I'm just back from the jib maker who sells by catalogue to rental houses and small film crews. The operator stands at the foot of the boom and has to point a camera that is out of reach. They want a motorized camera pan-tilt head to hang under the boom's nose, in three sizes for cameras of 15, 8 and 3 kg. They expect to sell 100 of each size a year.

**Movement.** Pan is one full turn each way and tilt half a turn each way, at 60°/s or more, reached within half a second. A sudden boom stop doubles the load. If the head strikes something or is pushed by hand, the drive must give way unharmed. A balanced camera must stay put with the power off.

**Fits.**
- The boom sockets are round and 65 mm deep: 40 mm bore for the large head, 26 mm for the others. An M6 cross pin sits 11 mm from the inner end. The jib keeps the head level.
- The control box gives 12 V and limits each motor to 2 A.
- Cameras mount on a 3/8-16 screw.
- The large head also has a 15 mm bundle of video, lens and power cables, which mustn't wrap round the outside as it pans.

**Camera room, large / medium / small.**
- Clear radius round the tilt axis: 300 / 200 / 160 mm.
- Centre of gravity above the camera's base: 65–170 / 30–90 / 45–110 mm.

**Mass.** At most 6, 4 and 3 kg without the camera.

**Use.** Outdoors, in dust and damp. A crew should be able to change a dead motor on location in ten minutes with hex keys.

**Cost.** They are aiming for a works cost of 700 euros a head, averaged over the three sizes.

They are a small metal shop for camera grip gear. There is no money for moulds or dies, and their one good welder is always short of hours.

The designer's answer:

**What the camera asks of the arm and the motors**

If the camera is balanced, the drives meet mostly inertia and wind. I take the 15 kg camera at a 150 mm radius of gyration, which is 0.34 kg m², and about 3 kg of arm at 240 mm, which adds 0.17. Reaching 76°/s in half a second needs 0.51 × 2.7 = 1.4 N m on pan. A 10 N gust at 100 mm adds 1 N m. On tilt, inertia takes 0.9 N m and a 10 mm balancing error takes 1.5. So each large axis needs about 2.4 N m, and the smaller heads need less.

The structure sees double weight, 294 N on the large head.

**An arm on one side only**

A yoke with two legs would halve the load on each. On the large head, though, a second diagonal and leg is about 575 mm of 684 mm² tube, or 1.06 kg before its bearing. That uses up the 6 kg limit, and it shuts the side from which the camera is loaded. I choose one leg, with an L-shaped cradle tilting at its foot.

Slotted aluminium profile, 50 x 15, is the cheapest arm because it is sawn, drilled and bolted. On the large head it fails on stiffness. The camera screw stands 255 mm from the leg's middle, so the moment is 147 N × 0.255 m = 37.5 N m. Over the 327 mm leg, with a second moment of about 10,700 mm⁴, the tilt axis leans 37,500 × 327 / (69,000 × 10,700) = 0.017 rad, almost 1°. A 70 x 50 x 3 box has 468,000 mm⁴ and leans 0.02°. The large arm is therefore welded 6061 box, and the medium arm is 40 x 50 x 3.

The small arm carries at most 29.4 N × 0.1545 m = 4.5 N m at its leg, with the camera in the outermost slot. It stays in profile, which keeps the welder off all of that head but the spigot.

The welded arms turn down through two 45° mitres. A square corner would give the camera more room, but on the large arm it adds 106 mm of tube, 0.20 kg. With the mitres, the clear radius at the cradle's inner face is still 357 mm on the large head and 235 mm on the medium. The small head has 192 mm, under its pan shaft.

**Six axes, one drive**

The cables have to pass through the pan axis, so its shaft is a tube, 35 outside and 28 inside. The 15 mm loom leaves it through a 20 x 44 window into the arm and comes out of the leg through a grommet. A motor in line with the shaft would block that path, and a 1.2 N m gearmotor is too weak to drive directly.

I put the motor beside the shaft, with a 17-tooth pinion on an 80-tooth gear, module 1. That gives 1.2 × 4.7 × 0.9 = 5.1 N m at 60 / 4.7 = 12.8 rpm, or 76°/s. A larger motor for the large head would be a second part to buy and stock. The cost aim decides it: one motor, gear, pinion and clutch serve all six axes, 600 sets a year.

The teeth carry 1.2 N m / 8.5 mm = 141 N, and 176 N at slip. On a 6 mm face the root stress is 54 and 67 MPa. Acetal yields at about that stress, so the gear is 7075-T6, turned and hobbed, with a stainless pinion. The gear is screwed to the link it drives, so the shaft carries no drive torque.

The pinion sits between two dry phenolic linings, pressed by four disc springs. At 480 N, two faces, 6 mm radius and a friction of 0.26, it slips at 1.5 N m, which is 6.4 N m at the axis. The screw is drawn home against the arbor's end, so there is no setting to lose; a shim trims the torque. Grease would reach the linings, so the teeth get a dry PTFE film. At slip the mesh pushes sideways with 188 N, and the gearhead allows 100 N. A 699 bearing beside the pinion carries the load; I estimate that 75 N still reaches the gearhead.

Five of the motors sit in a bracket that pinches a 12 mm pin standing 60 mm from the axis. The bracket seats on the pin's first spacer, and its nose swings against the housing, so depth and gear centres come back without measuring. The small tilt motor sits on a plate centred in a hole in the leg.

Five axes run on pairs of sealed 35 x 44 x 5 bearings. Under the camera's hanging weight the large tilt pair is worst loaded. Its centres are 86 mm apart and the camera hangs 209.5 mm from the nearer one. At double load the far bearing sees 294 × 209.5 / 86 = 717 N and the near one 1.01 kN. A sideways stop of 1 g loads the large pan pair more, because the tilt axis lies 557 mm below the lower bearing and the two are 67 mm apart: 147 × 557 / 67 = 1.22 kN on the upper and 1.37 kN on the lower. The mass of arm and cradle is still to be added, and the 6707 bearings drawn must be rated above the total. The small tilt axis has one double-row bearing in its 15 mm leg.

**Balancing by hand**

The large platform hangs on two 18 mm square rails that slide 136 mm over a hub and are clamped by an aluminium knob, which a hex key draws home. The smaller platforms slide along the swing arm's slot, held by a corner bracket and one M6 screw. Fore and aft, the camera moves 14 to 15 mm each way in a cross slot.

The medium bracket's screw works with an 11 mm lever to the bracket's toe. It carries 78.5 × 130 / 11 = 0.93 kN, and 1.9 kN at double load, against about 6 kN of preload.

**Making a hundred of each**

Everything we make comes from bar, tube, plate or bought profile, so there are no moulds or dies. Housings, shafts, collars and hubs are turned; brackets, rails and platforms are milled. The large head's knob is turned, then its lobes are milled and its hex socket is broached. Bearing seats and arm bores are finished after welding, because heat moves them. Welded parts are powder coated with the seats and spigots masked. Most other visible aluminium is anodised.

The medium head goes together in the order below. The small one has a nut in place of the tilt collar. On the large one the arm is hung first; then the tilt shaft goes in with its hub, and the cradle is clamped to that.
1. Press the bearings into the housings and screw on the motor pins.
2. Build the cradle with its shaft and gear, pass it through the tilt housing and clamp its collar.
3. Hang the pan shaft by its flange on the upper bearing, then add washer, gear, arm and collar. The gear's screws are tightened only once the shaft has centred everything.
4. Fit the motor units, with their clutches already tried on the bench.
5. Draw in the cables.

A retaining ring under each pan collar catches the arm if the clamp slips. To change a motor unit, the crew unplugs it and slackens one pinch screw, or takes out two screws on the small tilt.

**Checked against the note**

- **Payload, 15, 8 and 3 kg at double load:** arm stresses are low: at the sleeve's bore a 1 g sideways stop puts 75 N m on the large arm's side walls, 4,900 mm³, which is 15 MPa against about 115 for welded 6061. The large clamp holds by calculation. A hand-tight knob at 3 N m would give only about 1.9 kN. The rails start to lift off the hub at 1.8 kN with the camera level, but at 2.4 kN when it is tilted a quarter turn, which takes almost 4 N m, or 6.7 N m if the knob's broad seat is dry and the friction factor is 0.35 instead of 0.2. So the knob is metal, and an 8 mm hex key draws it to 10 N m, which is 100 N at 100 mm: 10 / (0.35 × 8 mm) = 3.6 kN. The other hand must hold the cradle meanwhile, as the tilt clutch slips at 6.4 N m. The clamp is to be tried with 30 kg at that tilt. The small pivot bearing, at 58.9 N × 0.1545 m = 9.1 N m with the camera in the outermost slot, and the platforms' screws, pushed sideways at that tilt, are to be tested.
- **Travel:** met for the metal parts; the loom's twist over a full turn is to be tested. There is no stop or slip ring, so the operator must keep count or the cables wind up. That is unsolved: each axis needs a stop, or a sensor for the control box, and the jib maker must choose.
- **Speed:** met, 76°/s against 60. **Half a second:** 5.1 N m against 2.4 by calculation; cable drag is to be tested.
- **Giving way, and holding without power:** to be tested. There is no brake; balance, gearhead friction and the box shorting the motor hold the camera.
- **Sockets:** met. Tip to weld is 74 mm on the large spigot and 72 on the others, for a depth of 65, and the 6.6 mm pin hole lies 11 mm from the tip. Spigots of 40 and 26 mm, the same as the bores, would jam, so they are turned to 39.8 and 25.8 mm and left unpainted. The play lets the head lean by 0.2 / 65 rad, about 0.2°.
- **12 V, camera screw, cable path:** met. A motor is rated at 1.2 A of the 2 allowed, the 9.5 mm screw passes a 10 mm slot, and the 15 mm loom runs inside the 28 mm bore.
- **Clear radius:** met, 357, 235 and 192 mm against 300, 200 and 160.
- **Centre-of-gravity height:** met, 56–192, 19–101 and 36–124 mm for 65–170, 30–90 and 45–110.
- **Mass:** 4.8, 3.0 and 2.1 kg by estimate, 9.9 kg together. The volumes of the pieces as drawn give nearer 5.2, 3.3 and 2.6 kg before cables, which leaves the large head little to spare. To be weighed with the cables and the gears' covers on.
- **Dust and damp:** missed, as the gears are open. The bearings are sealed, and the motors are to be tested. Grit can get between the teeth, and so can a finger, against 176 N before the clutch slips. Each pair must get a cover before release, which a hex key takes off for a motor change. The link passes as near as 1.2 mm to the clutch screw, so the cover's clearance is to be worked out, and its mass. The model has no such covers yet.
- **Motor change in ten minutes:** to be tested, with the gear's cover to take off and put back.
- **Cost:** not costed; material, bought parts and hours must be added up against the 700 euros. The welder's share, 1,300 joints a year with five on each welded arm and one on each spigot, has yet to be timed. The shared drive, the bolted small arm and the lack of tooling serve it.

Some weak spots stay open. The teeth are thinned by 0.15 mm in all, which lets the camera rock 0.15 / 40 rad, about 0.2°, and the gearhead's own play, to be measured, adds to that. The pin screws have 5 mm of thread in a wall softened by welding, so they get 3 N m and threadlocker, to be tried in a welded housing. The medium platform must be moved with the camera off; if the jib maker's crews can't balance that way, it needs a longer guide. A wide camera on the small head has to use the outer slots, which load the pivot more.

design.py (build123d, millimetres) builds the pieces and their assembly, and ends with product, the parts list, where each made piece names the folder of its shop programs. Its other words: bodies: what moves as one, the first standing still; joins: how the copies of a body hold; joints: a tree, each at 0 in the pose drawn; holds_by: the pair that keeps a setting, or hand, or load; stops: copies that meet at the end of a range; couples: gears, screws, belts and cables; cables: drawn only; order: each copy with the way it comes from, and how far; show: about six seconds of the product at work; stands: false if it is held, hung or bolted down; mounted: what a wall, door or bench holds; part_of: the larger machine; carries: the load of its use; yearly: how many are made in a year; spec: the ratings, loads, sizes and flows of such a product; drives: what moves each axis; tools: tool points with their payload. Part 1 of 3:

FILE: design.py
"""Underslung pan-tilt heads for a camera jib, in three sizes: large, medium and small."""

import math

from build123d import *


# ---------------------------------------------------------------- sizes that all joints share
# A joint's own frame: z along the axis from the gear's face into the housing, x toward the motor pin.
EDGE, THREAD_EDGE = 0.5, 1  # lead-in chamfers
SLIP = 0.03  # play of a slip fit, taken off the shaft
HEAVY_PRESS = 0.06  # interference of a press fit
M3_CLEAR, M4_CLEAR, M5_CLEAR, M6_CLEAR = 3.4, 4.5, 5.5, 6.6
M3_HEAD_BORE, M5_HEAD_BORE = 6.5, 9

SHAFT_D, SHAFT_BORE = 35, 28
FLANGE_D, FLANGE_T = 38.5, 3
BEARING_D, BEARING_W = 44, 5  # ball bearing 6707, 35 x 44 x 5
SEAT_D = BEARING_D - 0.02  # N7
BEARING_SPACER_D, BEARING_SPACER_BORE = 37, 35.2
WASHER_D, WASHER_BORE, WASHER_T = 39, 35.2, 1
HOUSING_D, HOUSING_BORE = 50, 37.6
SHOULDER_BORE, SHOULDER_RELIEF = 41, 0.5  # so that a shoulder touches the outer ring only
PAN_HOUSING_L = 76
PAN_TOP_SEAT = 9  # takes the upper bearing and the shaft's flange
RING_GROOVE_D, RING_GROOVE_W, RING_T, RING_MARGIN = 33, 1.6, 1.5, 3  # groove for DIN 471 35 x 1.5

COLLAR_D, COLLAR_T, COLLAR_EDGE = 57, 15, 0.8
SLIT = 1.5
COLLAR_SCREW_X, COLLAR_SCREW_SEAT = 22.5, 5
DOWEL_D, DOWEL_L, DOWEL_R, DOWEL_PROUD, DOWEL_CLEAR = 4, 12, 24, 3, 4.4  # clocks a pan collar on its arm
DOWEL_SEAT = DOWEL_D - 0.02  # reamed undersize for an m6 pin

# The teeth get a dry PTFE film at assembly, and never grease or oil, which would creep onto the clutch's linings
# The gear is bright aluminium. Its teeth carry 141 N rated and 176 N at slip: 54 and 67 MPa at the root,
# against 150 MPa that 7075-T6 bears for good.
MODULE, GEAR_TEETH, PINION_TEETH = 1, 80, 17
GEAR_T, PINION_T = 6, 6.5
GEAR_BORE = SHAFT_D  # H7: the shaft centres it, and its screws float in the link's holes
GEAR_BACKLASH, PINION_BACKLASH = 0.1, 0.05
CENTRES = MODULE * (GEAR_TEETH + PINION_TEETH) / 2
RATIO = GEAR_TEETH / PINION_TEETH
GEAR_SPACER_D, GEAR_SPACER_T = 14, 5
GEAR_SCREW_ALONG, GEAR_SCREW_ACROSS = 19, 17  # on the driven link
GEAR_SCREW_R = math.hypot(GEAR_SCREW_ALONG, GEAR_SCREW_ACROSS)
GEAR_SCREW_ANGLE = math.degrees(math.atan2(GEAR_SCREW_ACROSS, GEAR_SCREW_ALONG))
LINK_FACE = GEAR_T + GEAR_SPACER_T  # from the gear's face to the driven link
GEAR_SCREW_L = 14  # comes from the link's side, and ends flush with the gear's face
GEAR_SCREW_GRIP = GEAR_SCREW_L - LINK_FACE

PIN_D, PIN_R, PIN_SPACER_D = 12, 60, 10
PIN_CENTRE_D = 2.5  # centre hole in the outer end
FIRST_PIN_SCREW = 31  # its spacer is the seat of the motor bracket
LONG_PIN_L, LONG_PIN_SCREWS = 70, (FIRST_PIN_SCREW, 62)
SHORT_PIN_L, SHORT_PIN_SCREWS = 58, (FIRST_PIN_SCREW, 51)
PIN_SPOT, HOUSING_SPOT = 2, 0.8  # seats, bored H7 and left bare: they hold both ends of a spacer against the mesh's side force
SPOT_D, PIN_HEAD_SPOT = 11, 1.8  # under the screws' heads: their tips end 0.7 short of the bearing spacer
PIN_SPACER_L = (PIN_R - PIN_D / 2 + PIN_SPOT) - (HOUSING_D / 2 - HOUSING_SPOT)

# The clamp-on motor unit, one for each axis
MOTOR_D, MOTOR_L = 32, 62
MOTOR_FACE = WASHER_T + FIRST_PIN_SCREW - PIN_SPACER_D / 2
MOTOR_PILOT_D, MOTOR_PILOT_L, MOTOR_PCD, MOTOR_SCREWS, MOTOR_SCREW_ANGLE, MOTOR_THREAD_L = 20, 2, 26, 4, 45, 7
MOTOR_SHAFT_D, MOTOR_SHAFT_L, MOTOR_SHAFT_FLAT = 6, 12.5, 2.5
MOTOR_NIPPLE_D, MOTOR_NIPPLE_L = 6, 3
MOTOR_NM, MOTOR_RPM, CLUTCH_NM, MESH_EFFICIENCY = 1.2, 60, 1.5, 0.9
BRACKET_T, BRACKET_LUG_T, BRACKET_STEP_X = 24, 14, 17  # beyond the step it is thinner, on the pinion's side
BRACKET_LINK, BRACKET_LUG_W, BRACKET_LUG_L, BRACKET_SCREW_X = 28, 20, 16, 10.5  # motor to pin; lug and screw beyond the pin
BRACKET_CORNER, BRACKET_BLEND = 3, 8
NOSE_L, NOSE_W, NOSE_T, NOSE_CORNER = CENTRES - HOUSING_D / 2, 8, 1.5, 1  # swung against the housing, clear of the leg's weld, it sets the centre distance
NOSE_ANGLE = -math.degrees(math.acos((CENTRES**2 + BRACKET_LINK**2 - PIN_R**2) / (2 * CENTRES * BRACKET_LINK)))
MOTOR_ANGLE = math.degrees(math.acos((CENTRES**2 + PIN_R**2 - BRACKET_LINK**2) / (2 * CENTRES * PIN_R)))
PLATE_L, PLATE_CORNER, PLATE_SCREW_X = 58, 6, 22
PLATE_BORE, PLATE_SPIGOT_L, PLATE_RECESS, PLATE_COUNTERBORE = 16.5, 2, 2.5, 4

# The clutch. On the arbor lie, from its hub: four disc springs in series, a shim, the bearing, and the pinion between two linings
# and two keyed washers. The clutch screw is drawn home on the journal's end; a thicker or thinner shim trims the slip torque.
# 480 N on two dry faces at a mean radius of 6 and a friction of 0.26 slip at 1.5 N m, and still hold 1.2 N m after 0.3 of wear.
PINION_TOP, PINION_BORE = PINION_T - GEAR_T, 9
LINING_T = 0.8
KEYED_D, KEYED_T, KEYED_PLAY = 14.5, 1.5, 0.2  # keyed to the arbor by two flats
SHIM_D, SHIM_T = 15, 1  # DIN 988 9 x 15
DISCS, DISC_D, DISC_BORE, DISC_T, DISC_H = 4, 18, 9.2, 0.7, 0.9  # DIN 2093 B 18, 1.2 high when free
# Ball bearing 699, 9 x 20 x 6, slides in the bore that centres the motor. Of the mesh's 188 N at slip it leaves 75 N to the gearhead.
ARBOR_BEARING_LAND, ARBOR_BEARING_W = 12, 6
ARBOR_BEARING_Z = PINION_TOP + LINING_T + KEYED_T
DISCS_Z = ARBOR_BEARING_Z + ARBOR_BEARING_W + SHIM_T
ARBOR_Z = DISCS_Z + DISCS * DISC_H
CLUTCH_Z = PINION_TOP - PINION_T - LINING_T - KEYED_T
JOURNAL_L, JOURNAL_FLATS, JOURNAL_FLATS_L, JOURNAL_EDGE = ARBOR_Z - CLUTCH_Z, 7.6, 12, 0.2
ARBOR_D, ARBOR_HUB_L, ARBOR_SCREW_DOWN = 15, 11, 4.5
ARBOR_SOCKET_L = ARBOR_Z + ARBOR_HUB_L - (MOTOR_FACE - MOTOR_SHAFT_L)  # the motor's shaft seats on its floor
CLUTCH_THREAD, CLUTCH_SHANK_L, CLUTCH_HEAD_T, CLUTCH_FLATS, CLUTCH_HOLE_L = 5, 8, 1.5, 12, 11
CLUTCH_RUN_OUT, CLUTCH_RELIEF_D, CLUTCH_RELIEF_L = 1.3, 5.3, 2  # the arbor is relieved where the screw's thread runs out

SPIGOT_HOLE_D, SPIGOT_HOLE_BACK = 6.6, 11  # the boom's M6 locking pin
LARGE_SPIGOT_D, LARGE_SPIGOT_WALL, LARGE_SPIGOT_TIP = 39.8, 3.9, 102  # both are turned 0.2 smaller than the boom's bore, to slide
SMALL_SPIGOT_D, SMALL_SPIGOT_WALL, SMALL_SPIGOT_TIP = 25.8, 3.9, 100
WELD_LEG = 3  # the fillet round a spigot's root
CLIP_Z, CLIP_REACH, CLIP_W, CLIP_T, CLIP_BORE = 60, 12, 9, 1.2, 12  # P-clip for a head's plug behind the pan housing

# ---------------------------------------------------------------- welded arms
ARM_DEPTH, ARM_WALL, ARM_CORNER, CAP_T = 50, 3, 1, 3
BEND = 45
MITRE = math.tan(math.radians(BEND / 2))
LEG_FOOT = 9  # the coped leg's tips end this far above the tilt axis
SLEEVE_D, SLEEVE_PLAY = 40, 0.1

# ---------------------------------------------------------------- large head
LARGE_X, LARGE_TOP = 0, 803  # pan axis, and the arm's top face
LARGE_W, LARGE_END, LARGE_OUT, LARGE_RISE, LARGE_DROP = 70, 34, 278, 201, 543
LARGE_GEAR_X, LARGE_HOUSING_L = -194, 91
LARGE_PIN_ANGLE, LARGE_SPIGOT_ANGLE, LARGE_DOWEL_ANGLE = -111, 10, 162
LARGE_STICK = 7  # shaft's end beyond the collar
LARGE_WINDOW = (20, 44, 32)  # the loom's way out of shaft and sleeve: width, length, middle below the arm's top
LOOM_HOLE_D, LOOM_HOLE_UP = 24, 80
TILT_SOCKET_D, TILT_SOCKET_SPARE = 29, 2
BOND = 0.04  # play for retaining compound: a press would swell the thin shaft under its bearing
HUB_D, HUB_T, HUB_TONGUE_H, HUB_SPIGOT_L, HUB_TONGUE_PLAY = 64, 6, 10, 25, 0.1
STUD_D, STUD_L, STUD_CLEAR, STUD_PITCH, STUD_IN_NUT = 8, 170, 8.5, 1.25, 9
STUD_BUSH_D, STUD_BUSH_T, STUD_BUSH_L = 34, 2, 10
CLAMP_WASHER_D, CLAMP_WASHER_T = 50, 4
CLAMP_TONGUE_H = 6  # stands between the rails
KNOB_D, KNOB_T, KNOB_HUB_D, KNOB_HUB_L, KNOB_THREAD_L, KNOB_LOBES = 47, 15, 24, 14, 21, 7
KNOB_KEY, KNOB_SOCKET_L, KNOB_DRILL_D = 8, 6, 6.8  # a hex key draws the knob to 10 N m
RAIL, RAIL_CORNER, RAIL_GAP, RAIL_L, RAIL_BELOW = 18, 1, 14, 279, 165
RAIL_SCREWS = (10, 53, 271)  # from the rail's foot
RAIL_COUNTERBORE, RAIL_SPACER_L = 5.2, 18
FOOT_L, FOOT_H, FOOT_TONGUE_H, FOOT_CHAMFER, FOOT_COUNTERBORE = 61, 24, 61, 9, 3
FOOT_RELIEF_D = 6  # clears the platform's edge
FOOT_SCREWS = (16, 44)  # from the rails' face
PLATFORM_L, PLATFORM_W, PLATFORM_T = 232, 60, 13
PLATFORM_SLOT_X, PLATFORM_SLOT_W, PLATFORM_SLOT_L = 176, 10, 40  # all platforms take a 3/8-16 camera screw

# ---------------------------------------------------------------- slotted profile, 50 x 15
PROFILE_W, PROFILE_T = 50, 15
GROOVE_W, GROOVE_DEPTH, GROOVE_R = 9, 4, 3
SLOT_MOUTH, SLOT_LIP, SLOT_W, SLOT_DEPTH, SLOT_NUT_L = 7, 2, 11, 5.5, 16
CHAMBER_IN, CHAMBER_OUT, CHAMBER_H, CHAMBER_R = 8.5, 18, 7, 1.5
PROFILE_OVER = 26  # a member's end beyond its axis
STOP_IN = 6  # stop screw from a swing arm's foot
CAMERA_SLOT_L = 38  # across a platform: the camera slides 14 each way, fore and aft
CORNER_L, CORNER_W, CORNER_T, CORNER_TOE, CORNER_WEB, CORNER_SCREW = 28, 28, 5, 6, 2.5, 17
CORNER_TABS, CORNER_TAB_L, CORNER_TAB_H = (2, 25.5), 2.5, 1.2  # stand in the slots, so that nothing turns on its one screw
COVER_WALL, COVER_BARB, COVER_H = 0.8, 0.4, 3.2  # a strip that shuts a slot over a lead

# ---------------------------------------------------------------- medium head
MEDIUM_X, MEDIUM_TOP = 286, 587
MEDIUM_W, MEDIUM_END, MEDIUM_OUT, MEDIUM_RISE, MEDIUM_DROP = 40, 36, 198, 127, 344
MEDIUM_GEAR_X, MEDIUM_HOUSING_L = -149, 62
MEDIUM_PIN_ANGLE, MEDIUM_DOWEL_ANGLE = -103, 17
MEDIUM_STICK, MEDIUM_TILT_STICK = 7, 5
MEDIUM_WINDOW = (14, 28, 20)  # the tilt lead's socket passes it, and the hole in the leg
LEAD_HOLE_D, LEAD_HOLE_UP = 12, 46
MEDIUM_SWING_BELOW, MEDIUM_PLATFORM_DOWN, MEDIUM_PLATFORM_L = 150, 38, 164
MEDIUM_CAMERA_SLOTS = (130,)

# ---------------------------------------------------------------- small head
SMALL_X, SMALL_TOP = 503, 468
SMALL_OUT, SMALL_DROP, SMALL_LEG_BELOW = 105, 227, 29
SMALL_PIN_ANGLE, SMALL_DOWEL_ANGLE = -104, 145
SMALL_STICK = 5
SMALL_WINDOW = (12, 20, 8)  # the tilt lead's socket passes it
LEAD_NOTCH_W, LEAD_NOTCH_L = 6, 15
PINION_HOLE_D = MOTOR_PILOT_D  # H7: takes the arbor's bearing and the motor plate's spigot
TOP_COVER_L, LEG_COVER_L, COVER_IN = 62, 100, 1
SMALL_SWING_BELOW, SMALL_PLATFORM_DOWN, SMALL_PLATFORM_L = 124, 55, 155
SMALL_CAMERA_SLOTS = (60, 90, 120)
PIVOT_D, PIVOT_THREAD, PIVOT_THREAD_L, PIVOT_NUT_FLATS = 12, 10, 11.5, 16
PIVOT_SEAT_L, PIVOT_RELIEF_D, PIVOT_RELIEF_L = 12, 7.7, 2.5
# Double-row angular contact bearing 3001, 12 x 28 x 12, takes the cradle's 3 N m; the outer nut clamps its inner ring
PIVOT_BEARING_D, PIVOT_BEARING_LAND, PIVOT_BEARING_W, PIVOT_CLAMPING = 28, 17, 12, 0.3
PIVOT_BEARING_SEAT, PIVOT_LIP_D, PIVOT_LIP_T = PIVOT_BEARING_D - 0.02, 25, 1.5  # N7; the cradle pulls the bearing against the lip
SMALL_GEAR_X = -SMALL_OUT + PROFILE_T + WASHER_T

LOOM_D, TAIL_D, LENS_D, LEAD_D, CONNECTOR_L, POWER_SOCKET_D = 15, 7, 5.5, 2.6, 55, 12
GUARD_D, GUARD_L, GUARD_END = 3.4, 12, 13  # a sleeve on a tilt lead where it passes its shaft's window
LOOM_GUARD_D, LOOM_GUARD_L, LOOM_GUARD_AT = 17.5, 28, (-8, 0, -24)  # the same on the loom
HANK_D, HANK_TIE_W, HANK_TIE_T, HANK_TIE_TAIL, HANK_WAIST = 7, 2.5, 1, 20, (-39, 20, 980)

# ---------------------------------------------------------------- sizes worked out
PAN_FLANGE_Z = WASHER_T + PAN_HOUSING_L - PAN_TOP_SEAT + BEARING_W
LARGE_TILT_SHAFT_L = GEAR_T + 2 * WASHER_T + LARGE_HOUSING_L + COLLAR_T
MEDIUM_TILT_END = 2 * WASHER_T + MEDIUM_HOUSING_L + COLLAR_T + MEDIUM_TILT_STICK
PIVOT_BEARING_Z = WASHER_T + PIVOT_LIP_T
PIVOT_SHOULDER = PIVOT_BEARING_Z + PIVOT_BEARING_W - PIVOT_CLAMPING
SMALL_LEG_UP = SMALL_DROP - PROFILE_T
PLATE_T = MOTOR_FACE - WASHER_T - PROFILE_T
HUB_COUNTERBORE = GEAR_T + HUB_T + HUB_TONGUE_H - GEAR_SCREW_L
LIFT_UP = RAIL_BELOW - FOOT_TONGUE_H - HUB_D / 2
LIFT_DOWN = RAIL_L - RAIL_BELOW - RAIL_SPACER_L - HUB_D / 2
NUT_TO_STOP = STOP_IN + 5 / 2 + SLOT_NUT_L / 2  # from a swing arm's foot to the middle of a slot nut that lies on the stop screw
MEDIUM_LIFT_UP = MEDIUM_PLATFORM_DOWN - math.sqrt(FLANGE_D**2 - SLOT_MOUTH**2) / 2
MEDIUM_LIFT_DOWN = MEDIUM_SWING_BELOW - NUT_TO_STOP - (MEDIUM_PLATFORM_DOWN + PROFILE_T + CORNER_SCREW)
SMALL_LIFT_UP = SMALL_PLATFORM_DOWN - CORNER_L - PIVOT_NUT_FLATS / 2
SMALL_LIFT_DOWN = SMALL_SWING_BELOW - NUT_TO_STOP - (SMALL_PLATFORM_DOWN - CORNER_SCREW)

ON_BASE = (Align.CENTER, Align.CENTER, Align.MIN)
HANGING = (Align.CENTER, Align.CENTER, Align.MAX)


def polar(radius, angle):
    return radius * math.cos(math.radians(angle)), radius * math.sin(math.radians(angle))


def rims(part, diameter, *heights):
    """The round edges of one diameter, about z, at the given heights."""
    circles = part.edges().filter_by(GeomType.CIRCLE)
    return [e for e in circles if abs(2 * e.radius - diameter) < 1e-4 and any(abs(e.arc_center.Z - z) < 1e-4 for z in heights)]


def ring(outside, bore, length, edge=0.0):
    with BuildPart() as part:
        with BuildSketch():
            Circle(outside / 2)
            Circle(bore / 2, mode=Mode.SUBTRACT)
        extrude(amount=length)
        if edge:
            chamfer(part.edges().filter_by(GeomType.CIRCLE), edge)
    return part.part


def turned(outline):
    """A body of revolution about z from its (radius, z) corners."""
    with BuildPart() as part:
        with BuildSketch(Plane.XZ):
            Polygon(*outline, align=None)
        revolve(axis=Axis.Z)
    return part.part


# ---------------------------------------------------------------- housings, spigots, pins
def housing(length, far_seat, screws, clip=None):
    with BuildPart() as part:
        Cylinder(HOUSING_D / 2, length, align=ON_BASE)
        Hole(HOUSING_BORE / 2)
        for end, depth in ((Pos(0, 0, length), far_seat), (Rot(180, 0, 0), BEARING_W)):
            with Locations(end):
                CounterBoreHole(SHOULDER_BORE / 2, SEAT_D / 2, depth, depth=depth + SHOULDER_RELIEF)
        if clip:
            with Locations(Plane((-HOUSING_D / 2, 0, clip), z_dir=(-1, 0, 0))):
                Hole(4 / 2, HOUSING_D / 4)  # M4
        chamfer(rims(part, HOUSING_D, 0, length) + rims(part, SEAT_D, 0, length), EDGE)
        with Locations(Plane.YZ.offset(HOUSING_D / 2)):
            with Locations(*[(0, z) for z in screws]):
                CounterBoreHole(5 / 2, PIN_SPACER_D / 2, HOUSING_SPOT, depth=HOUSING_D / 4)  # M5
    return part.part


def make_pan_housing():
    return housing(PAN_HOUSING_L, PAN_TOP_SEAT, LONG_PIN_SCREWS, CLIP_Z)


def make_large_tilt_housing():
    return housing(LARGE_HOUSING_L, BEARING_W, SHORT_PIN_SCREWS)


def make_medium_tilt_housing():
    return housing(MEDIUM_HOUSING_L, BEARING_W, SHORT_PIN_SCREWS)


def spigot(diameter, wall, tip):
    """A tube along x, coped to the housing that stands on the origin."""
    with BuildPart() as part:
        with BuildSketch(Plane.YZ):
            Circle(diameter / 2)
            Circle(diameter / 2 - wall, mode=Mode.SUBTRACT)
        extrude(amount=tip)
        chamfer(part.faces().sort_by(Axis.X)[-1].outer_wire().edges(), EDGE)
        Cylinder(HOUSING_D / 2, 2 * diameter, mode=Mode.SUBTRACT)
        with Locations(Plane.XZ):
            with Locations((tip - SPIGOT_HOLE_BACK, 0)):
                Hole(SPIGOT_HOLE_D / 2)
    return part.part


def make_large_spigot():
    return spigot(LARGE_SPIGOT_D, LARGE_SPIGOT_WALL, LARGE_SPIGOT_TIP)


def make_small_spigot():
    return spigot(SMALL_SPIGOT_D, SMALL_SPIGOT_WALL, SMALL_SPIGOT_TIP)


def spigot_weld(diameter):
    """The TIG fillet between a spigot and its housing."""
    with BuildPart() as tee:
        Cylinder(HOUSING_D / 2, PAN_HOUSING_L, rotation=(0, 0, 180))
        Cylinder(diameter / 2, HOUSING_D, rotation=(0, 90, 0), align=ON_BASE)
    with BuildPart() as part:
        add(tee.part)
        chamfer(part.edges().filter_by(GeomType.BSPLINE), WELD_LEG)
        add(tee.part, mode=Mode.SUBTRACT)
    return part.part


def motor_pin(length, screws):
    with BuildPart() as part:
        Cylinder((PIN_D - SLIP) / 2, length, align=ON_BASE)
        chamfer(part.edges().filter_by(GeomType.CIRCLE), EDGE)
        with Locations((0, 0, length)):
            Cone(0, PIN_CENTRE_D / 2, PIN_CENTRE_D / 2, align=HANGING, mode=Mode.SUBTRACT)
        for side, across, spot in ((1, SPOT_D, PIN_HEAD_SPOT), (-1, PIN_SPACER_D, PIN_SPOT)):
            with Locations(*[Plane((side * PIN_D / 2, 0, z), z_dir=(side, 0, 0)) for z in screws]):
                CounterBoreHole(M5_CLEAR / 2, across / 2, spot)
    return part.part


def make_long_pin():
    return motor_pin(LONG_PIN_L, LONG_PIN_SCREWS)


def make_short_pin():
    return motor_pin(SHORT_PIN_L, SHORT_PIN_SCREWS)


def make_pin_spacer():
    return ring(PIN_SPACER_D - SLIP, M5_CLEAR, PIN_SPACER_L)


# ---------------------------------------------------------------- shafts, collars, spacers
def cable_window(window, top):
    """The outline of a cable window, seen along x."""
    width, length, down = window
    with BuildSketch(Plane.YZ) as outline:
        with Locations((0, top - down)):
            SlotOverall(length, width, rotation=90)
    return outline.sketch


def pan_shaft(link, stick, window):
    """Hangs by its flange on the upper bearing, and carries a link of that height."""
    end, top = -(LINK_FACE + link + COLLAR_T + stick), PAN_FLANGE_Z + FLANGE_T
    with BuildPart() as part:
        with BuildSketch(Plane.XY.offset(end)):
            Circle((SHAFT_D - SLIP) / 2)
        extrude(amount=PAN_FLANGE_Z - end)
        with Locations((0, 0, PAN_FLANGE_Z)):
            Cylinder(FLANGE_D / 2, FLANGE_T, align=ON_BASE)
        Hole(SHAFT_BORE / 2)
        chamfer(rims(part, SHAFT_D - SLIP, end) + rims(part, FLANGE_D, top) + rims(part, SHAFT_BORE, end, top), EDGE)
        with BuildSketch(Plane.XY.offset(end + RING_MARGIN)):
            Circle(SHAFT_D)
            Circle(RING_GROOVE_D / 2, mode=Mode.SUBTRACT)
        extrude(amount=RING_GROOVE_W, mode=Mode.SUBTRACT)
        extrude(cable_window(window, -LINK_FACE), amount=-SHAFT_D, mode=Mode.SUBTRACT)
    return part.part


def make_large_pan_shaft():
    return pan_shaft(LARGE_W, LARGE_STICK, LARGE_WINDOW)


def make_medium_pan_shaft():
    return pan_shaft(MEDIUM_W, MEDIUM_STICK, MEDIUM_WINDOW)


def make_small_pan_shaft():
    return pan_shaft(PROFILE_T, SMALL_STICK, SMALL_WINDOW)


def make_large_tilt_shaft():
    """A plain tube, bored at both ends for the hub and the stud bush."""
    with BuildPart() as part:
        Cylinder((SHAFT_D - SLIP) / 2, LARGE_TILT_SHAFT_L, align=ON_BASE)
        with Locations((0, 0, LARGE_TILT_SHAFT_L)):
            CounterBoreHole(SHAFT_BORE / 2, TILT_SOCKET_D / 2, STUD_BUSH_L + TILT_SOCKET_SPARE)
        Cylinder(TILT_SOCKET_D / 2, HUB_SPIGOT_L + TILT_SOCKET_SPARE, align=ON_BASE, mode=Mode.SUBTRACT)
        chamfer(rims(part, SHAFT_D - SLIP, 0, LARGE_TILT_SHAFT_L) + rims(part, TILT_SOCKET_D, 0, LARGE_TILT_SHAFT_L), EDGE)
    return part.part


def make_medium_tilt_shaft():
    """Pressed into the swing arm up to its flange."""
    flange = -LINK_FACE - PROFILE_T
    with BuildPart() as part:
        with BuildSketch(Plane.XY.offset(flange)):
            Circle((SHAFT_D - SLIP) / 2)
        extrude(amount=MEDIUM_TILT_END - flange)
        with Locations((0, 0, flange)):
            Cylinder((SHAFT_D + HEAVY_PRESS) / 2, PROFILE_T, align=ON_BASE)
            Cylinder(FLANGE_D / 2, FLANGE_T, align=HANGING)
        Hole(SHAFT_BORE / 2)
        ends = (flange - FLANGE_T, MEDIUM_TILT_END)
        chamfer(rims(part, SHAFT_D - SLIP, *ends) + rims(part, FLANGE_D, *ends) + rims(part, SHAFT_BORE, *ends), EDGE)
        with BuildSketch(Plane.XY.offset(MEDIUM_TILT_END - RING_MARGIN)):
            Circle(SHAFT_D)
            Circle(RING_GROOVE_D / 2, mode=Mode.SUBTRACT)
        extrude(amount=-RING_GROOVE_W, mode=Mode.SUBTRACT)
    return part.part


def make_pan_bearing_spacer():
    return ring(BEARING_SPACER_D, BEARING_SPACER_BORE, PAN_HOUSING_L - PAN_TOP_SEAT - BEARING_W)


def make_large_bearing_spacer():
    return ring(BEARING_SPACER_D, BEARING_SPACER_BORE, LARGE_HOUSING_L - 2 * BEARING_W)


def make_medium_bearing_spacer():
    return ring(BEARING_SPACER_D, BEARING_SPACER_BORE, MEDIUM_HOUSING_L - 2 * BEARING_W)


def make_slip_washer():
    return ring(WASHER_D, WASHER_BORE, WASHER_T)


def make_collar():
    with BuildPart() as part:
        Cylinder(COLLAR_D / 2, COLLAR_T)
        Hole(SHAFT_D / 2)
        chamfer(rims(part, COLLAR_D, -COLLAR_T / 2, COLLAR_T / 2), COLLAR_EDGE)
        chamfer(rims(part, SHAFT_D, -COLLAR_T / 2, COLLAR_T / 2), EDGE)
        with Locations((-DOWEL_R, 0)):
            Hole(DOWEL_SEAT / 2)
        with BuildSketch(Plane.XZ.offset(COLLAR_SCREW_SEAT)):
            SlotCenterPoint((COLLAR_D / 2, 0), (COLLAR_SCREW_X, 0), M5_HEAD_BORE)
        extrude(amount=COLLAR_D / 2, mode=Mode.SUBTRACT)
        with Locations(Plane.XZ.offset(COLLAR_D / 2)):
            with Locations((COLLAR_SCREW_X, 0)):
                CounterBoreHole(5 / 2, M5_CLEAR / 2, COLLAR_D / 2)  # M5
        Box(COLLAR_D, SLIT, COLLAR_T, align=(Align.MIN, Align.CENTER, Align.CENTER), mode=Mode.SUBTRACT)
    return part.part


# ---------------------------------------------------------------- gearing
def toothed(teeth, backlash):
    """A 20 degree involute spur outline, with a tooth on +x."""
    pitch, pressure = MODULE * teeth / 2, math.radians(20)
    base, root, tip = pitch * math.cos(pressure), pitch - 1.25 * MODULE, pitch + MODULE
    start = max(base, root)

    def half(radius):
        roll = math.acos(min(base / radius, 1))
        return math.degrees((math.pi * MODULE / 2 - backlash) / (2 * pitch) + math.tan(pressure) - pressure - math.tan(roll) + roll)

    with BuildSketch() as outline:
        with BuildLine():
            for k in range(teeth):
                middle, step = 360 * k / teeth, 360 / teeth
                for side in (-1, 1):
                    ThreePointArc(*[polar(r, middle + side * half(r)) for r in (start, pitch, tip)])
                    if root < start:
                        Line(*[polar(r, middle + side * half(start)) for r in (root, start)])
                CenterArc((0, 0), tip, middle - half(tip), 2 * half(tip))
                CenterArc((0, 0), root, middle + half(start), step - 2 * half(start))
        make_face()
    return outline.sketch


def make_gear():
    with BuildPart() as part:
        extrude(toothed(GEAR_TEETH, GEAR_BACKLASH), amount=GEAR_T, dir=(0, 0, -1))
        Hole(GEAR_BORE / 2)
        chamfer(rims(part, GEAR_BORE, 0, -GEAR_T), EDGE)
        with PolarLocations(GEAR_SCREW_R, 2):
            Hole(5 / 2)  # M5
    return part.part


def make_gear_spacer():
    return ring(GEAR_SPACER_D, M5_CLEAR, GEAR_SPACER_T)


def make_pinion():
    """Turns on the arbor only when the clutch slips"""
    with BuildPart() as part:
        extrude(toothed(PINION_TEETH, PINION_BACKLASH), amount=PINION_T, dir=(0, 0, -1))
        Hole(PINION_BORE / 2)
        chamfer(rims(part, PINION_BORE, 0, -PINION_T), EDGE)
    return part.part


def make_arbor():
    """Reamed for the motor's shaft at the hub, tapped M5 for the clutch screw at the journal"""
    with BuildPart() as part:
        Cylinder(ARBOR_D / 2, ARBOR_HUB_L, align=ON_BASE)
        Cylinder((PINION_BORE - SLIP) / 2, JOURNAL_L, align=HANGING)
        with Locations((0, 0, ARBOR_HUB_L)):
            Hole(MOTOR_SHAFT_D / 2, ARBOR_SOCKET_L)
        with Locations(Plane((0, 0, -JOURNAL_L), z_dir=(0, 0, -1))):
            CounterBoreHole(CLUTCH_THREAD / 2, CLUTCH_RELIEF_D / 2, CLUTCH_RELIEF_L, CLUTCH_HOLE_L)
        chamfer(rims(part, ARBOR_D, ARBOR_HUB_L), EDGE)
        chamfer(rims(part, PINION_BORE - SLIP, -JOURNAL_L), JOURNAL_EDGE)
        with BuildSketch(Plane.XY.offset(-JOURNAL_L)):
            Circle(ARBOR_D / 2)
            Rectangle(PINION_BORE, JOURNAL_FLATS, mode=Mode.SUBTRACT)
        extrude(amount=JOURNAL_FLATS_L, mode=Mode.SUBTRACT)
        with BuildSketch(Plane.YZ):
            with Locations((0, ARBOR_HUB_L - ARBOR_SCREW_DOWN)):
                Circle(4 / 2)  # M4
        extrude(amount=-ARBOR_D, mode=Mode.SUBTRACT)
    return part.part


def make_clutch_lining():
    """Runs dry between the pinion and a keyed washer"""
    return ring(KEYED_D, PINION_BORE + KEYED_PLAY, LINING_T)


def keyed_hole():
    with BuildSketch() as outline:
        Circle((PINION_BORE + KEYED_PLAY) / 2)
        Rectangle(KEYED_D, JOURNAL_FLATS + KEYED_PLAY, mode=Mode.INTERSECT)
    return outline.sketch


def make_keyed_washer():
    """A friction face of the clutch; it keeps the slipping pinion's drag off springs and screw"""
    with BuildPart() as part:
        Cylinder(KEYED_D / 2, KEYED_T, align=ON_BASE)
        extrude(keyed_hole(), amount=KEYED_T, mode=Mode.SUBTRACT)
    return part.part


def make_clutch_screw():
    """Seats on the arbor's end, and so holds the disc springs at their fitted height"""
    with BuildPart() as part:
        with BuildSketch():
            RegularPolygon(CLUTCH_FLATS / 2, 6, major_radius=False)
        extrude(amount=-CLUTCH_HEAD_T)
        Cylinder(CLUTCH_THREAD / 2, CLUTCH_SHANK_L, align=ON_BASE)
        chamfer(rims(part, CLUTCH_THREAD, CLUTCH_SHANK_L), EDGE)
    return part.part


def bracket_outline(nose=False):
    with BuildSketch() as outline:
        Circle(MOTOR_D / 2)
        Rectangle(BRACKET_LINK + BRACKET_LUG_L, BRACKET_LUG_W, align=(Align.MIN, Align.CENTER))
        fillet(outline.vertices().group_by(Axis.X)[-1], BRACKET_CORNER)
        if nose:
            Rectangle(NOSE_L, NOSE_W, rotation=NOSE_ANGLE, align=(Align.MIN, Align.CENTER))
            fillet(outline.vertices().sort_by(Axis.Y)[:2], NOSE_CORNER)
        fillet([v for v in outline.vertices() if abs(math.hypot(v.X, v.Y) - MOTOR_D / 2) < 1e-4 and abs(v.Y) > 1], BRACKET_BLEND)
    return outline.sketch


def motor_holes():
    return PolarLocations(MOTOR_PCD / 2, MOTOR_SCREWS, MOTOR_SCREW_ANGLE)


def make_motor_bracket():
    """Holds a gearmotor and the arbor's bearing in one bore on the origin, and pinches the motor pin.
    Its top seats on the pin's first spacer, and its nose on the housing"""
    with BuildPart() as part:
        extrude(bracket_outline(), amount=BRACKET_T)
        extrude(bracket_outline(nose=True), amount=NOSE_T)
        with Locations((BRACKET_STEP_X, 0)):
            Box(2 * BRACKET_LINK, MOTOR_D, BRACKET_T - BRACKET_LUG_T, align=(Align.MIN, Align.CENTER, Align.MIN), mode=Mode.SUBTRACT)
        Hole(MOTOR_PILOT_D / 2)
        with Locations((BRACKET_LINK, 0)):
            Hole(PIN_D / 2)
        chamfer(rims(part, PIN_D, BRACKET_T) + rims(part, MOTOR_PILOT_D, BRACKET_T), EDGE)
        with motor_holes():
            Hole(M3_CLEAR / 2)
        with Locations(Plane((BRACKET_LINK + BRACKET_SCREW_X, BRACKET_LUG_W / 2, BRACKET_T - BRACKET_LUG_T / 2), z_dir=(0, 1, 0))):
            CounterBoreHole(5 / 2, M5_CLEAR / 2, BRACKET_LUG_W / 2)  # M5
        with Locations((BRACKET_LINK, 0)):
            Box(BRACKET_LUG_L, SLIT, BRACKET_T, align=(Align.MIN, Align.CENTER, Align.MIN), mode=Mode.SUBTRACT)
    return part.part


def make_motor_plate():
    """Holds the small head's tilt motor over the hole in its leg, in which its spigot centres it"""
    with BuildPart() as part:
        with BuildSketch():
            RectangleRounded(PLATE_L, MOTOR_D, PLATE_CORNER)
            with GridLocations(2 * PLATE_SCREW_X, 0, 2, 1):
                Circle(M6_CLEAR / 2, mode=Mode.SUBTRACT)
        extrude(amount=PLATE_T)
        Cylinder((PINION_HOLE_D - SLIP) / 2, PLATE_SPIGOT_L, align=HANGING)
        with Locations((0, 0, PLATE_T)):
            CounterBoreHole(PLATE_BORE / 2, MOTOR_PILOT_D / 2, PLATE_RECESS)
        chamfer(rims(part, MOTOR_PILOT_D, PLATE_T) + rims(part, PINION_HOLE_D - SLIP, -PLATE_SPIGOT_L), EDGE)
        with Locations(Plane((0, 0, -PLATE_SPIGOT_L), x_dir=(1, 0, 0), z_dir=(0, 0, -1))):
            with motor_holes():
                CounterBoreHole(M3_CLEAR / 2, M3_HEAD_BORE / 2, PLATE_SPIGOT_L + PLATE_COUNTERBORE)
    return part.part


# ---------------------------------------------------------------- welded arms
def box_tube(width, start, end, mitred_start, mitred_end):
    """A length of box tube along x; +z is the outside of the arm's bends."""
    with BuildPart() as part:
        with BuildSketch(Plane.YZ.offset(start - width)):
            RectangleRounded(ARM_DEPTH, width, ARM_CORNER)
            Rectangle(ARM_DEPTH - 2 * ARM_WALL, width - 2 * ARM_WALL, mode=Mode.SUBTRACT)
        extrude(amount=end - start + 2 * width)
        split(bisect_by=Plane((start, 0, 0), z_dir=(1, 0, MITRE * mitred_start)))
        split(bisect_by=Plane((end, 0, 0), z_dir=(-1, 0, MITRE * mitred_end)))
    return part.part


def arm_lengths(width, out, rise, drop):
    """Along the middle line: pan axis to the first mitre, mitre to mitre, and on to the tilt axis."""
    return out - rise - width / 2 * MITRE, rise / math.sin(math.radians(BEND)) - width * MITRE, drop - rise - width / 2 * MITRE


LARGE_LENGTHS = arm_lengths(LARGE_W, LARGE_OUT, LARGE_RISE, LARGE_DROP)
MEDIUM_LENGTHS = arm_lengths(MEDIUM_W, MEDIUM_OUT, MEDIUM_RISE, MEDIUM_DROP)


def arm_top(width, length, end, dowel_angle):
    tube = box_tube(width, -length, end - CAP_T, True, False)
    with BuildPart() as part:
        add(tube)
        Hole(SLEEVE_D / 2)
        with PolarLocations(GEAR_SCREW_R, 2, GEAR_SCREW_ANGLE):
            Hole(M5_CLEAR / 2)
            Cylinder(M5_HEAD_BORE / 2, width, align=HANGING, mode=Mode.SUBTRACT)  # lets the gear's screws and their key in, under the collar
        with BuildSketch():
            with Locations(polar(DOWEL_R, dowel_angle)):
                Circle(DOWEL_CLEAR / 2)
        extrude(amount=-width, mode=Mode.SUBTRACT)
    return part.part


def arm_leg(width, length, hole, hole_up):
    tube = box_tube(width, LEG_FOOT, length, False, True)
    with BuildPart() as part:
        add(tube)
        Cylinder(HOUSING_D / 2, width, mode=Mode.SUBTRACT)
        with BuildSketch():
            with Locations((hole_up, 0)):
                Circle(hole / 2)
        extrude(amount=width, mode=Mode.SUBTRACT)
    return part.part


def arm_cap(width):
    with BuildPart() as part:
        with BuildSketch():
            RectangleRounded(width, ARM_DEPTH, ARM_CORNER)
        extrude(amount=CAP_T)
    return part.part


def arm_sleeve(width, window):
    """Welded through both walls of the arm's top"""
    with BuildPart() as part:
        Cylinder((SLEEVE_D - SLEEVE_PLAY) / 2, width)
        Hole(SHAFT_D / 2)
        chamfer(rims(part, SHAFT_D, -width / 2, width / 2), EDGE)
        extrude(cable_window(window, width / 2), amount=-SLEEVE_D, mode=Mode.SUBTRACT)
    return part.part


def make_large_arm_top():
    return arm_top(LARGE_W, LARGE_LENGTHS[0], LARGE_END, LARGE_DOWEL_ANGLE)


def make_large_arm_diagonal():
    return box_tube(LARGE_W, 0, LARGE_LENGTHS[1], True, True)


def make_large_arm_leg():
    return arm_leg(LARGE_W, LARGE_LENGTHS[2], LOOM_HOLE_D, LOOM_HOLE_UP)


def make_large_arm_cap():
    return arm_cap(LARGE_W)


def make_large_arm_sleeve():
    return arm_sleeve(LARGE_W, LARGE_WINDOW)


def make_medium_arm_top():
    return arm_top(MEDIUM_W, MEDIUM_LENGTHS[0], MEDIUM_END, MEDIUM_DOWEL_ANGLE)


def make_medium_arm_diagonal():
    return box_tube(MEDIUM_W, 0, MEDIUM_LENGTHS[1], True, True)


def make_medium_arm_leg():
    return arm_leg(MEDIUM_W, MEDIUM_LENGTHS[2], LEAD_HOLE_D, LEAD_HOLE_UP)


def make_medium_arm_cap():
    return arm_cap(MEDIUM_W)


def make_medium_arm_sleeve():
    return arm_sleeve(MEDIUM_W, MEDIUM_WINDOW)


# ---------------------------------------------------------------- the large head's cradle
def make_swing_hub():
    """Bonded into the tilt shaft, and drawn against its end by the stud; carries the gear, and its tongue guides the rails."""
    with BuildPart() as part:
        Cylinder(HUB_D / 2, HUB_T, align=HANGING)
        Cylinder((TILT_SOCKET_D - BOND) / 2, HUB_SPIGOT_L, align=ON_BASE)
        chamfer(rims(part, TILT_SOCKET_D - BOND, HUB_SPIGOT_L) + rims(part, HUB_D, 0), EDGE)
        with BuildSketch(Plane.XY.offset(-HUB_T)):
            Circle(HUB_D / 2)
            Rectangle(HUB_D, RAIL_GAP - HUB_TONGUE_PLAY, mode=Mode.INTERSECT)
        extrude(amount=-HUB_TONGUE_H)
        Hole(STUD_CLEAR / 2)
        with Locations(Plane((0, 0, -HUB_T - HUB_TONGUE_H), x_dir=(1, 0, 0), z_dir=(0, 0, -1))):
            with PolarLocations(GEAR_SCREW_R, 2):
                CounterBoreHole(M5_CLEAR / 2, M5_HEAD_BORE / 2, HUB_COUNTERBORE)
    return part.part


def make_stud_bush():
    """Centres the stud in the shaft's outer end and takes the knob's thrust"""
    with BuildPart() as part:
        Cylinder(STUD_BUSH_D / 2, STUD_BUSH_T, align=ON_BASE)
        Cylinder((TILT_SOCKET_D - BOND) / 2, STUD_BUSH_L, align=HANGING)
        chamfer(rims(part, TILT_SOCKET_D - BOND, -STUD_BUSH_L) + rims(part, STUD_BUSH_D, STUD_BUSH_T), EDGE)
        Hole(STUD_CLEAR / 2)
    return part.part


def make_clamp_washer():
    """The stud is screwed into it and jammed by the domed nut; its tongue keeps both from turning with the knob."""
    with BuildPart() as part:
        Cylinder(CLAMP_WASHER_D / 2, CLAMP_WASHER_T, align=ON_BASE)
        chamfer(rims(part, CLAMP_WASHER_D, 0), EDGE)
        with BuildSketch(Plane.XY.offset(CLAMP_WASHER_T)):
            Circle(CLAMP_WASHER_D / 2)
            Rectangle(CLAMP_WASHER_D, RAIL_GAP - HUB_TONGUE_PLAY, mode=Mode.INTERSECT)
        extrude(amount=CLAMP_TONGUE_H)
        Hole(STUD_D / 2)  # M8
    return part.part


def make_knob():
    """Run up by hand, then drawn home by a hex key in its socket"""
    with BuildPart() as part:
        with BuildSketch(Plane.XY.offset(KNOB_HUB_L)) as lobes:
            Circle(KNOB_D / 2)
            with PolarLocations(KNOB_D / 2 + 2.5, KNOB_LOBES):
                Circle(6.5, mode=Mode.SUBTRACT)
            fillet(lobes.vertices(), 2.5)
        extrude(amount=KNOB_T)
        fillet(part.faces().sort_by(Axis.Z)[-1].edges(), 1.5)
        Cylinder(KNOB_HUB_D / 2, KNOB_HUB_L, align=ON_BASE)
        Cylinder(STUD_D / 2, KNOB_THREAD_L, align=ON_BASE, mode=Mode.SUBTRACT)  # tapped M8
        Hole(KNOB_DRILL_D / 2)
        with BuildSketch(Plane.XY.offset(KNOB_HUB_L + KNOB_T)):
            RegularPolygon(KNOB_KEY / 2, 6, major_radius=False)
        extrude(amount=-KNOB_SOCKET_L, mode=Mode.SUBTRACT)
    return part.part


def rail(counterbored):
    with BuildPart() as part:
        with BuildSketch(Plane.YZ):
            RectangleRounded(RAIL, RAIL, RAIL_CORNER)
        extrude(amount=RAIL_L)
        with Locations(*[(x, 0, RAIL / 2) for x in RAIL_SCREWS]):
            if counterbored:
                CounterBoreHole(M5_CLEAR / 2, M5_HEAD_BORE / 2, RAIL_COUNTERBORE)
            else:
                Hole(5 / 2)  # M5
    return part.part


def make_front_rail():
    return rail(True)


def make_rear_rail():
    return rail(False)


def make_rail_spacer():
    with BuildPart() as part:
        with BuildSketch():
            Rectangle(RAIL_SPACER_L, RAIL)
            with Locations((RAIL_SCREWS[2] - RAIL_L + RAIL_SPACER_L / 2, 0)):
                Circle(M5_CLEAR / 2, mode=Mode.SUBTRACT)
        extrude(amount=RAIL_GAP / 2, both=True)
    return part.part


def foot_outline():
    with BuildSketch() as outline:
        Rectangle(RAIL, FOOT_TONGUE_H, align=(Align.MAX, Align.MIN))
        Rectangle(FOOT_L, FOOT_H, align=Align.MIN)
        chamfer(outline.vertices().group_by(Axis.X)[-1].sort_by(Axis.Y)[0], FOOT_CHAMFER)
    return outline.sketch


def make_platform_bracket():
    """An L: its tongue stands between the rails, its foot carries the platform."""
    with BuildPart() as part:
        extrude(foot_outline(), amount=RAIL_GAP / 2, both=True)
        with Locations((0, FOOT_H)):
            Hole(FOOT_RELIEF_D / 2)
        with Locations(*[(-RAIL / 2, y) for y in RAIL_SCREWS[:2]]):
            Hole(M5_CLEAR / 2)
        with Locations(Plane.XZ):
            with Locations(*[(x, 0) for x in FOOT_SCREWS]):
                CounterBoreHole(M5_CLEAR / 2, M5_HEAD_BORE / 2, FOOT_COUNTERBORE)
    return part.part


def make_large_platform():
    with BuildPart() as part:
        with BuildSketch():
            Rectangle(PLATFORM_L, PLATFORM_W, align=(Align.MIN, Align.CENTER))
            with Locations((PLATFORM_SLOT_X, 0)):
                SlotOverall(PLATFORM_SLOT_L, PLATFORM_SLOT_W, rotation=90, mode=Mode.SUBTRACT)
        extrude(amount=PLATFORM_T)
        with Locations(*[(x, 0) for x in FOOT_SCREWS]):
            Hole(5 / 2)  # M5
    return part.part


# ---------------------------------------------------------------- members of slotted profile
def profile_section():
    with BuildSketch() as section:
        Rectangle(PROFILE_W, PROFILE_T)
        with GridLocations(PROFILE_W, 0, 2, 1):
            RectangleRounded(2 * GROOVE_DEPTH, GROOVE_W, GROOVE_R, mode=Mode.SUBTRACT)
        with GridLocations(0, PROFILE_T, 1, 2):
            Rectangle(SLOT_MOUTH, 2 * SLOT_DEPTH, mode=Mode.SUBTRACT)
        with GridLocations(0, PROFILE_T - SLOT_LIP - SLOT_DEPTH, 1, 2):
            Rectangle(SLOT_W, SLOT_DEPTH - SLOT_LIP, mode=Mode.SUBTRACT)
        with GridLocations(CHAMBER_IN + CHAMBER_OUT, 0, 2, 1):
            RectangleRounded(CHAMBER_OUT - CHAMBER_IN, CHAMBER_H, CHAMBER_R, mode=Mode.SUBTRACT)
    return section.sketch


def gear_screw_places(gear_side):
    return [(-side * gear_side * GEAR_SCREW_ALONG, side * GEAR_SCREW_ACROSS) for side in (-1, 1)]


def member(start, end, gear_side=0):
    """Profile along x. With gear_side, a gear stands on +z, its front screw on that side of the origin; the heads show in the edge grooves."""
    with BuildPart() as part:
        extrude(Plane.YZ.offset(start) * profile_section(), amount=end - start)
        if gear_side:
            with Locations(*[Plane((x, y, -PROFILE_T / 2), z_dir=(0, 0, -1)) for x, y in gear_screw_places(gear_side)]):
                CounterBoreHole(M5_CLEAR / 2, M5_HEAD_BORE / 2, PROFILE_T - GEAR_SCREW_GRIP)
    return part.part


def swing_arm(below, bore, gear_side):
    bar = member(-below, PROFILE_OVER, gear_side)
    with BuildPart() as part:
        add(bar)
        Hole(bore / 2)
        with Locations((STOP_IN - below, 0)):
            Hole(5 / 2)  # M5, for the screw that keeps the platform from sliding off
    return part.part


def profile_platform(length, slots):
    """The camera screw's head bears on the underside."""
    bar = member(0, length)
    with BuildPart() as part:
        add(bar)
        with BuildSketch():
            with Locations(*[(x, 0) for x in slots]):
                SlotOverall(CAMERA_SLOT_L, PLATFORM_SLOT_W, rotation=90)
        extrude(amount=PROFILE_T, both=True, mode=Mode.SUBTRACT)
    return part.part


def make_medium_swing_arm():
    return swing_arm(MEDIUM_SWING_BELOW, SHAFT_D, 1)


def make_medium_platform():
    return profile_platform(MEDIUM_PLATFORM_L, MEDIUM_CAMERA_SLOTS)


def make_small_swing_arm():
    return swing_arm(SMALL_SWING_BELOW, PIVOT_D, -1)


def make_small_platform():
    return profile_platform(SMALL_PLATFORM_L, SMALL_CAMERA_SLOTS)


def make_small_arm_top():
    bar = member(-SMALL_OUT, PROFILE_OVER, -1)
    with BuildPart() as part:
        add(bar)
        Hole(SHAFT_D / 2)
        with Locations(polar(DOWEL_R, SMALL_DOWEL_ANGLE)):
            Cylinder(DOWEL_CLEAR / 2, PROFILE_T, align=HANGING, mode=Mode.SUBTRACT)
        with Locations((PROFILE_T + CORNER_SCREW - SMALL_OUT, 0)):
            Hole(M6_CLEAR / 2)  # the corner screw's tip stands in it, so that the bracket can't slide
        with BuildSketch():
            with Locations((-SMALL_OUT, 0)):
                SlotOverall(2 * LEAD_NOTCH_L, LEAD_NOTCH_W)
        extrude(amount=PROFILE_T, both=True, mode=Mode.SUBTRACT)
    return part.part


def make_small_arm_leg():
    bar = member(-SMALL_LEG_BELOW, SMALL_LEG_UP)
    with BuildPart() as part:
        add(bar)
        with Locations((0, 0, PROFILE_T / 2)):
            CounterBoreHole(PIVOT_LIP_D / 2, PIVOT_BEARING_SEAT / 2, PROFILE_T - PIVOT_LIP_T)
        with Locations((CENTRES, 0)):
            Hole(PINION_HOLE_D / 2)
        chamfer(rims(part, PIVOT_BEARING_SEAT, PROFILE_T / 2) + rims(part, PINION_HOLE_D, PROFILE_T / 2), EDGE)
        with Locations((SMALL_LEG_UP - CORNER_SCREW, 0)):
            Hole(M6_CLEAR / 2)  # the corner screw's tip stands in it, and carries the leg even when slack
    return part.part

def make_pivot():
    """The small head's tilt shaft: its hub centres the gear, its step seats the bearing, and each end takes a domed nut."""
    swing_face = -LINK_FACE - PROFILE_T
    ends = (swing_face - PIVOT_THREAD_L, PIVOT_SHOULDER + PIVOT_THREAD_L)
    with BuildPart() as part:
        with BuildSketch(Plane.XY.offset(ends[0])):
            Circle(PIVOT_THREAD / 2)
        extrude(amount=ends[1] - ends[0])
        Cylinder((SHAFT_D - SLIP) / 2, LINK_FACE, align=HANGING)
        Cylinder(PIVOT_BEARING_LAND / 2, PIVOT_BEARING_Z, align=ON_BASE)
        Cylinder(PIVOT_D / 2, PIVOT_SHOULDER, align=ON_BASE)  # j6
        with Locations((0, 0, -LINK_FACE)):
            Cylinder((PIVOT_D - SLIP) / 2, PIVOT_SEAT_L, align=HANGING)
        with BuildSketch(Plane.XY.offset(PIVOT_SHOULDER)):
            Circle(PIVOT_D)
            Circle(PIVOT_RELIEF_D / 2, mode=Mode.SUBTRACT)
        extrude(amount=PIVOT_RELIEF_L, mode=Mode.SUBTRACT)
        chamfer(rims(part, PIVOT_THREAD, *ends), THREAD_EDGE)
        chamfer(rims(part, SHAFT_D - SLIP, 0, -LINK_FACE) + rims(part, PIVOT_D, PIVOT_SHOULDER), EDGE)
    return part.part


# ---------------------------------------------------------------- bought parts
def screw(outline, key, socket_top, socket_depth):
    body = turned(outline)
    with BuildPart() as part:
        add(body)
        with BuildSketch(Plane.XY.offset(socket_top)):
            RegularPolygon(key / 2, 6, major_radius=False)
        extrude(amount=-socket_depth, mode=Mode.SUBTRACT)
    return part.part


def shank(d, length):
    return [(0, -length), (0.38 * d, -length), (d / 2, 0.12 * d - length)]


def cap_screw(d, length):
    head = {5: 8.5, 6: 10}[d] / 2
    return screw([*shank(d, length), (d / 2, 0), (head, 0), (head, 0.9 * d), (head - 0.08 * d, d), (0, d)], d - 1, d, 0.55 * d)


def button_screw(d, length):
    return screw([*shank(d, length), (d / 2, 0), (0.95 * d, 0), (0.95 * d, 0.1 * d), (0.72 * d, 0.38 * d), (0.4 * d, 0.55 * d), (0, 0.55 * d)], {3: 2, 4: 2.5, 5: 3}[d], 0.55 * d, 0.33 * d)


def set_screw(d, length):
    return screw([*shank(d, length), (d / 2, 0), (0, 0)], d / 2, 0, d / 2)


def make_dome_nut(d, flats):
    with BuildPart() as part:
        with BuildSketch():
            RegularPolygon(flats / 2, 6, major_radius=False)
        extrude(amount=0.8 * d)
        Cylinder(0.475 * flats, 2 * d - 0.475 * flats, align=ON_BASE)
        with Locations((0, 0, 2 * d - 0.475 * flats)):
            Sphere(0.475 * flats, arc_size1=0, align=ON_BASE)
        Cylinder(d / 2, 1.2 * d, align=ON_BASE, mode=Mode.SUBTRACT)
    return part.part


def outer_ring(outside, inner_ring, width):
    """A ball bearing's outer ring, with its seals."""
    seal, land, sunk = inner_ring / 2 + 0.05, outside / 2 - 1.5, 0.3
    return turned([(seal, sunk), (land, sunk), (land, 0), (outside / 2, 0), (outside / 2, width), (land, width), (land, width - sunk), (seal, width - sunk)])


def make_retaining_ring():
    with BuildPart() as part:
        with BuildSketch():
            with Locations((-0.9, 0)):
                Circle(RING_GROOVE_D / 2 + 3)
            with PolarLocations(RING_GROOVE_D / 2 + 2.9, 2, -12, 48):
                Circle(2.7)
                Circle(2.5 / 2, mode=Mode.SUBTRACT)
            Circle(RING_GROOVE_D / 2, mode=Mode.SUBTRACT)
            Rectangle(SHAFT_D, 3, align=(Align.MIN, Align.CENTER), mode=Mode.SUBTRACT)
        extrude(amount=RING_T)
    return part.part


def make_gearmotor():
    with BuildPart() as part:
        Cylinder(MOTOR_D / 2, MOTOR_L, align=ON_BASE)
        chamfer(rims(part, MOTOR_D, MOTOR_L), 1.5)
        Cylinder((MOTOR_PILOT_D - SLIP) / 2, MOTOR_PILOT_L, align=HANGING)
        with Locations((0, 0, MOTOR_L)):
            Cylinder(MOTOR_NIPPLE_D / 2, MOTOR_NIPPLE_L, align=ON_BASE)
        with Locations((0, 0, 8)):
            Cylinder(MOTOR_SHAFT_D / 2 + 0.02, 8 + MOTOR_PILOT_L, align=HANGING, mode=Mode.SUBTRACT)
        with motor_holes():
            Cylinder(3 / 2, MOTOR_THREAD_L, align=ON_BASE, mode=Mode.SUBTRACT)
    return part.part


def make_motor_shaft():
    with BuildPart() as part:
        with BuildSketch(Plane.XY.offset(-MOTOR_SHAFT_L)):
            Circle((MOTOR_SHAFT_D - SLIP) / 2)
        extrude(amount=MOTOR_SHAFT_L + 8)
        chamfer(rims(part, MOTOR_SHAFT_D - SLIP, -MOTOR_SHAFT_L), EDGE)
        with Locations((-MOTOR_SHAFT_FLAT, 0, -MOTOR_SHAFT_L)):
            Box(1, MOTOR_SHAFT_D, 9, align=(Align.MAX, Align.CENTER, Align.MIN), mode=Mode.SUBTRACT)
    return part.part


def make_disc_spring():
    rise = DISC_H - DISC_T
    return turned([(DISC_BORE / 2, 0), (DISC_D / 2, rise), (DISC_D / 2, DISC_H), (DISC_BORE / 2, DISC_T)])


def make_corner_bracket():
    toe = CORNER_L - 4
    with BuildPart() as part:
        with BuildSketch(Plane.XZ):
            Polygon((0, 0), (CORNER_L, 0), (CORNER_L, CORNER_TOE), (toe, CORNER_TOE), (CORNER_TOE, toe), (CORNER_TOE, CORNER_L), (0, CORNER_L), align=None)
        extrude(amount=CORNER_W / 2, both=True)
        with Locations((CORNER_T, 0, CORNER_T)):
            Box(CORNER_L, CORNER_W - 2 * CORNER_WEB, CORNER_L, align=(Align.MIN, Align.CENTER, Align.MIN), mode=Mode.SUBTRACT)
        with Locations(*CORNER_SEATS):
            Hole(M6_CLEAR / 2, CORNER_T)
        for start in CORNER_TABS:
            with Locations((start, 0, 0)):
                Box(CORNER_TAB_L, SLOT_MOUTH - 0.2, CORNER_TAB_H, align=(Align.MIN, Align.CENTER, Align.MAX))
            with Locations((0, 0, start)):
                Box(CORNER_TAB_H, SLOT_MOUTH - 0.2, CORNER_TAB_L, align=(Align.MAX, Align.CENTER, Align.MIN))
    return part.part


def make_slot_nut():
    """Its origin lies in the profile's face."""
    with BuildPart() as part:
        with Locations((0, 0, -SLOT_LIP)):
            Box(SLOT_NUT_L, SLOT_W - 0.4, SLOT_DEPTH - SLOT_LIP - 0.2, align=HANGING)
            Box(SLOT_NUT_L, SLOT_MOUTH - 0.2, SLOT_LIP - 0.3, align=ON_BASE)
        Hole(6 / 2)
    return part.part
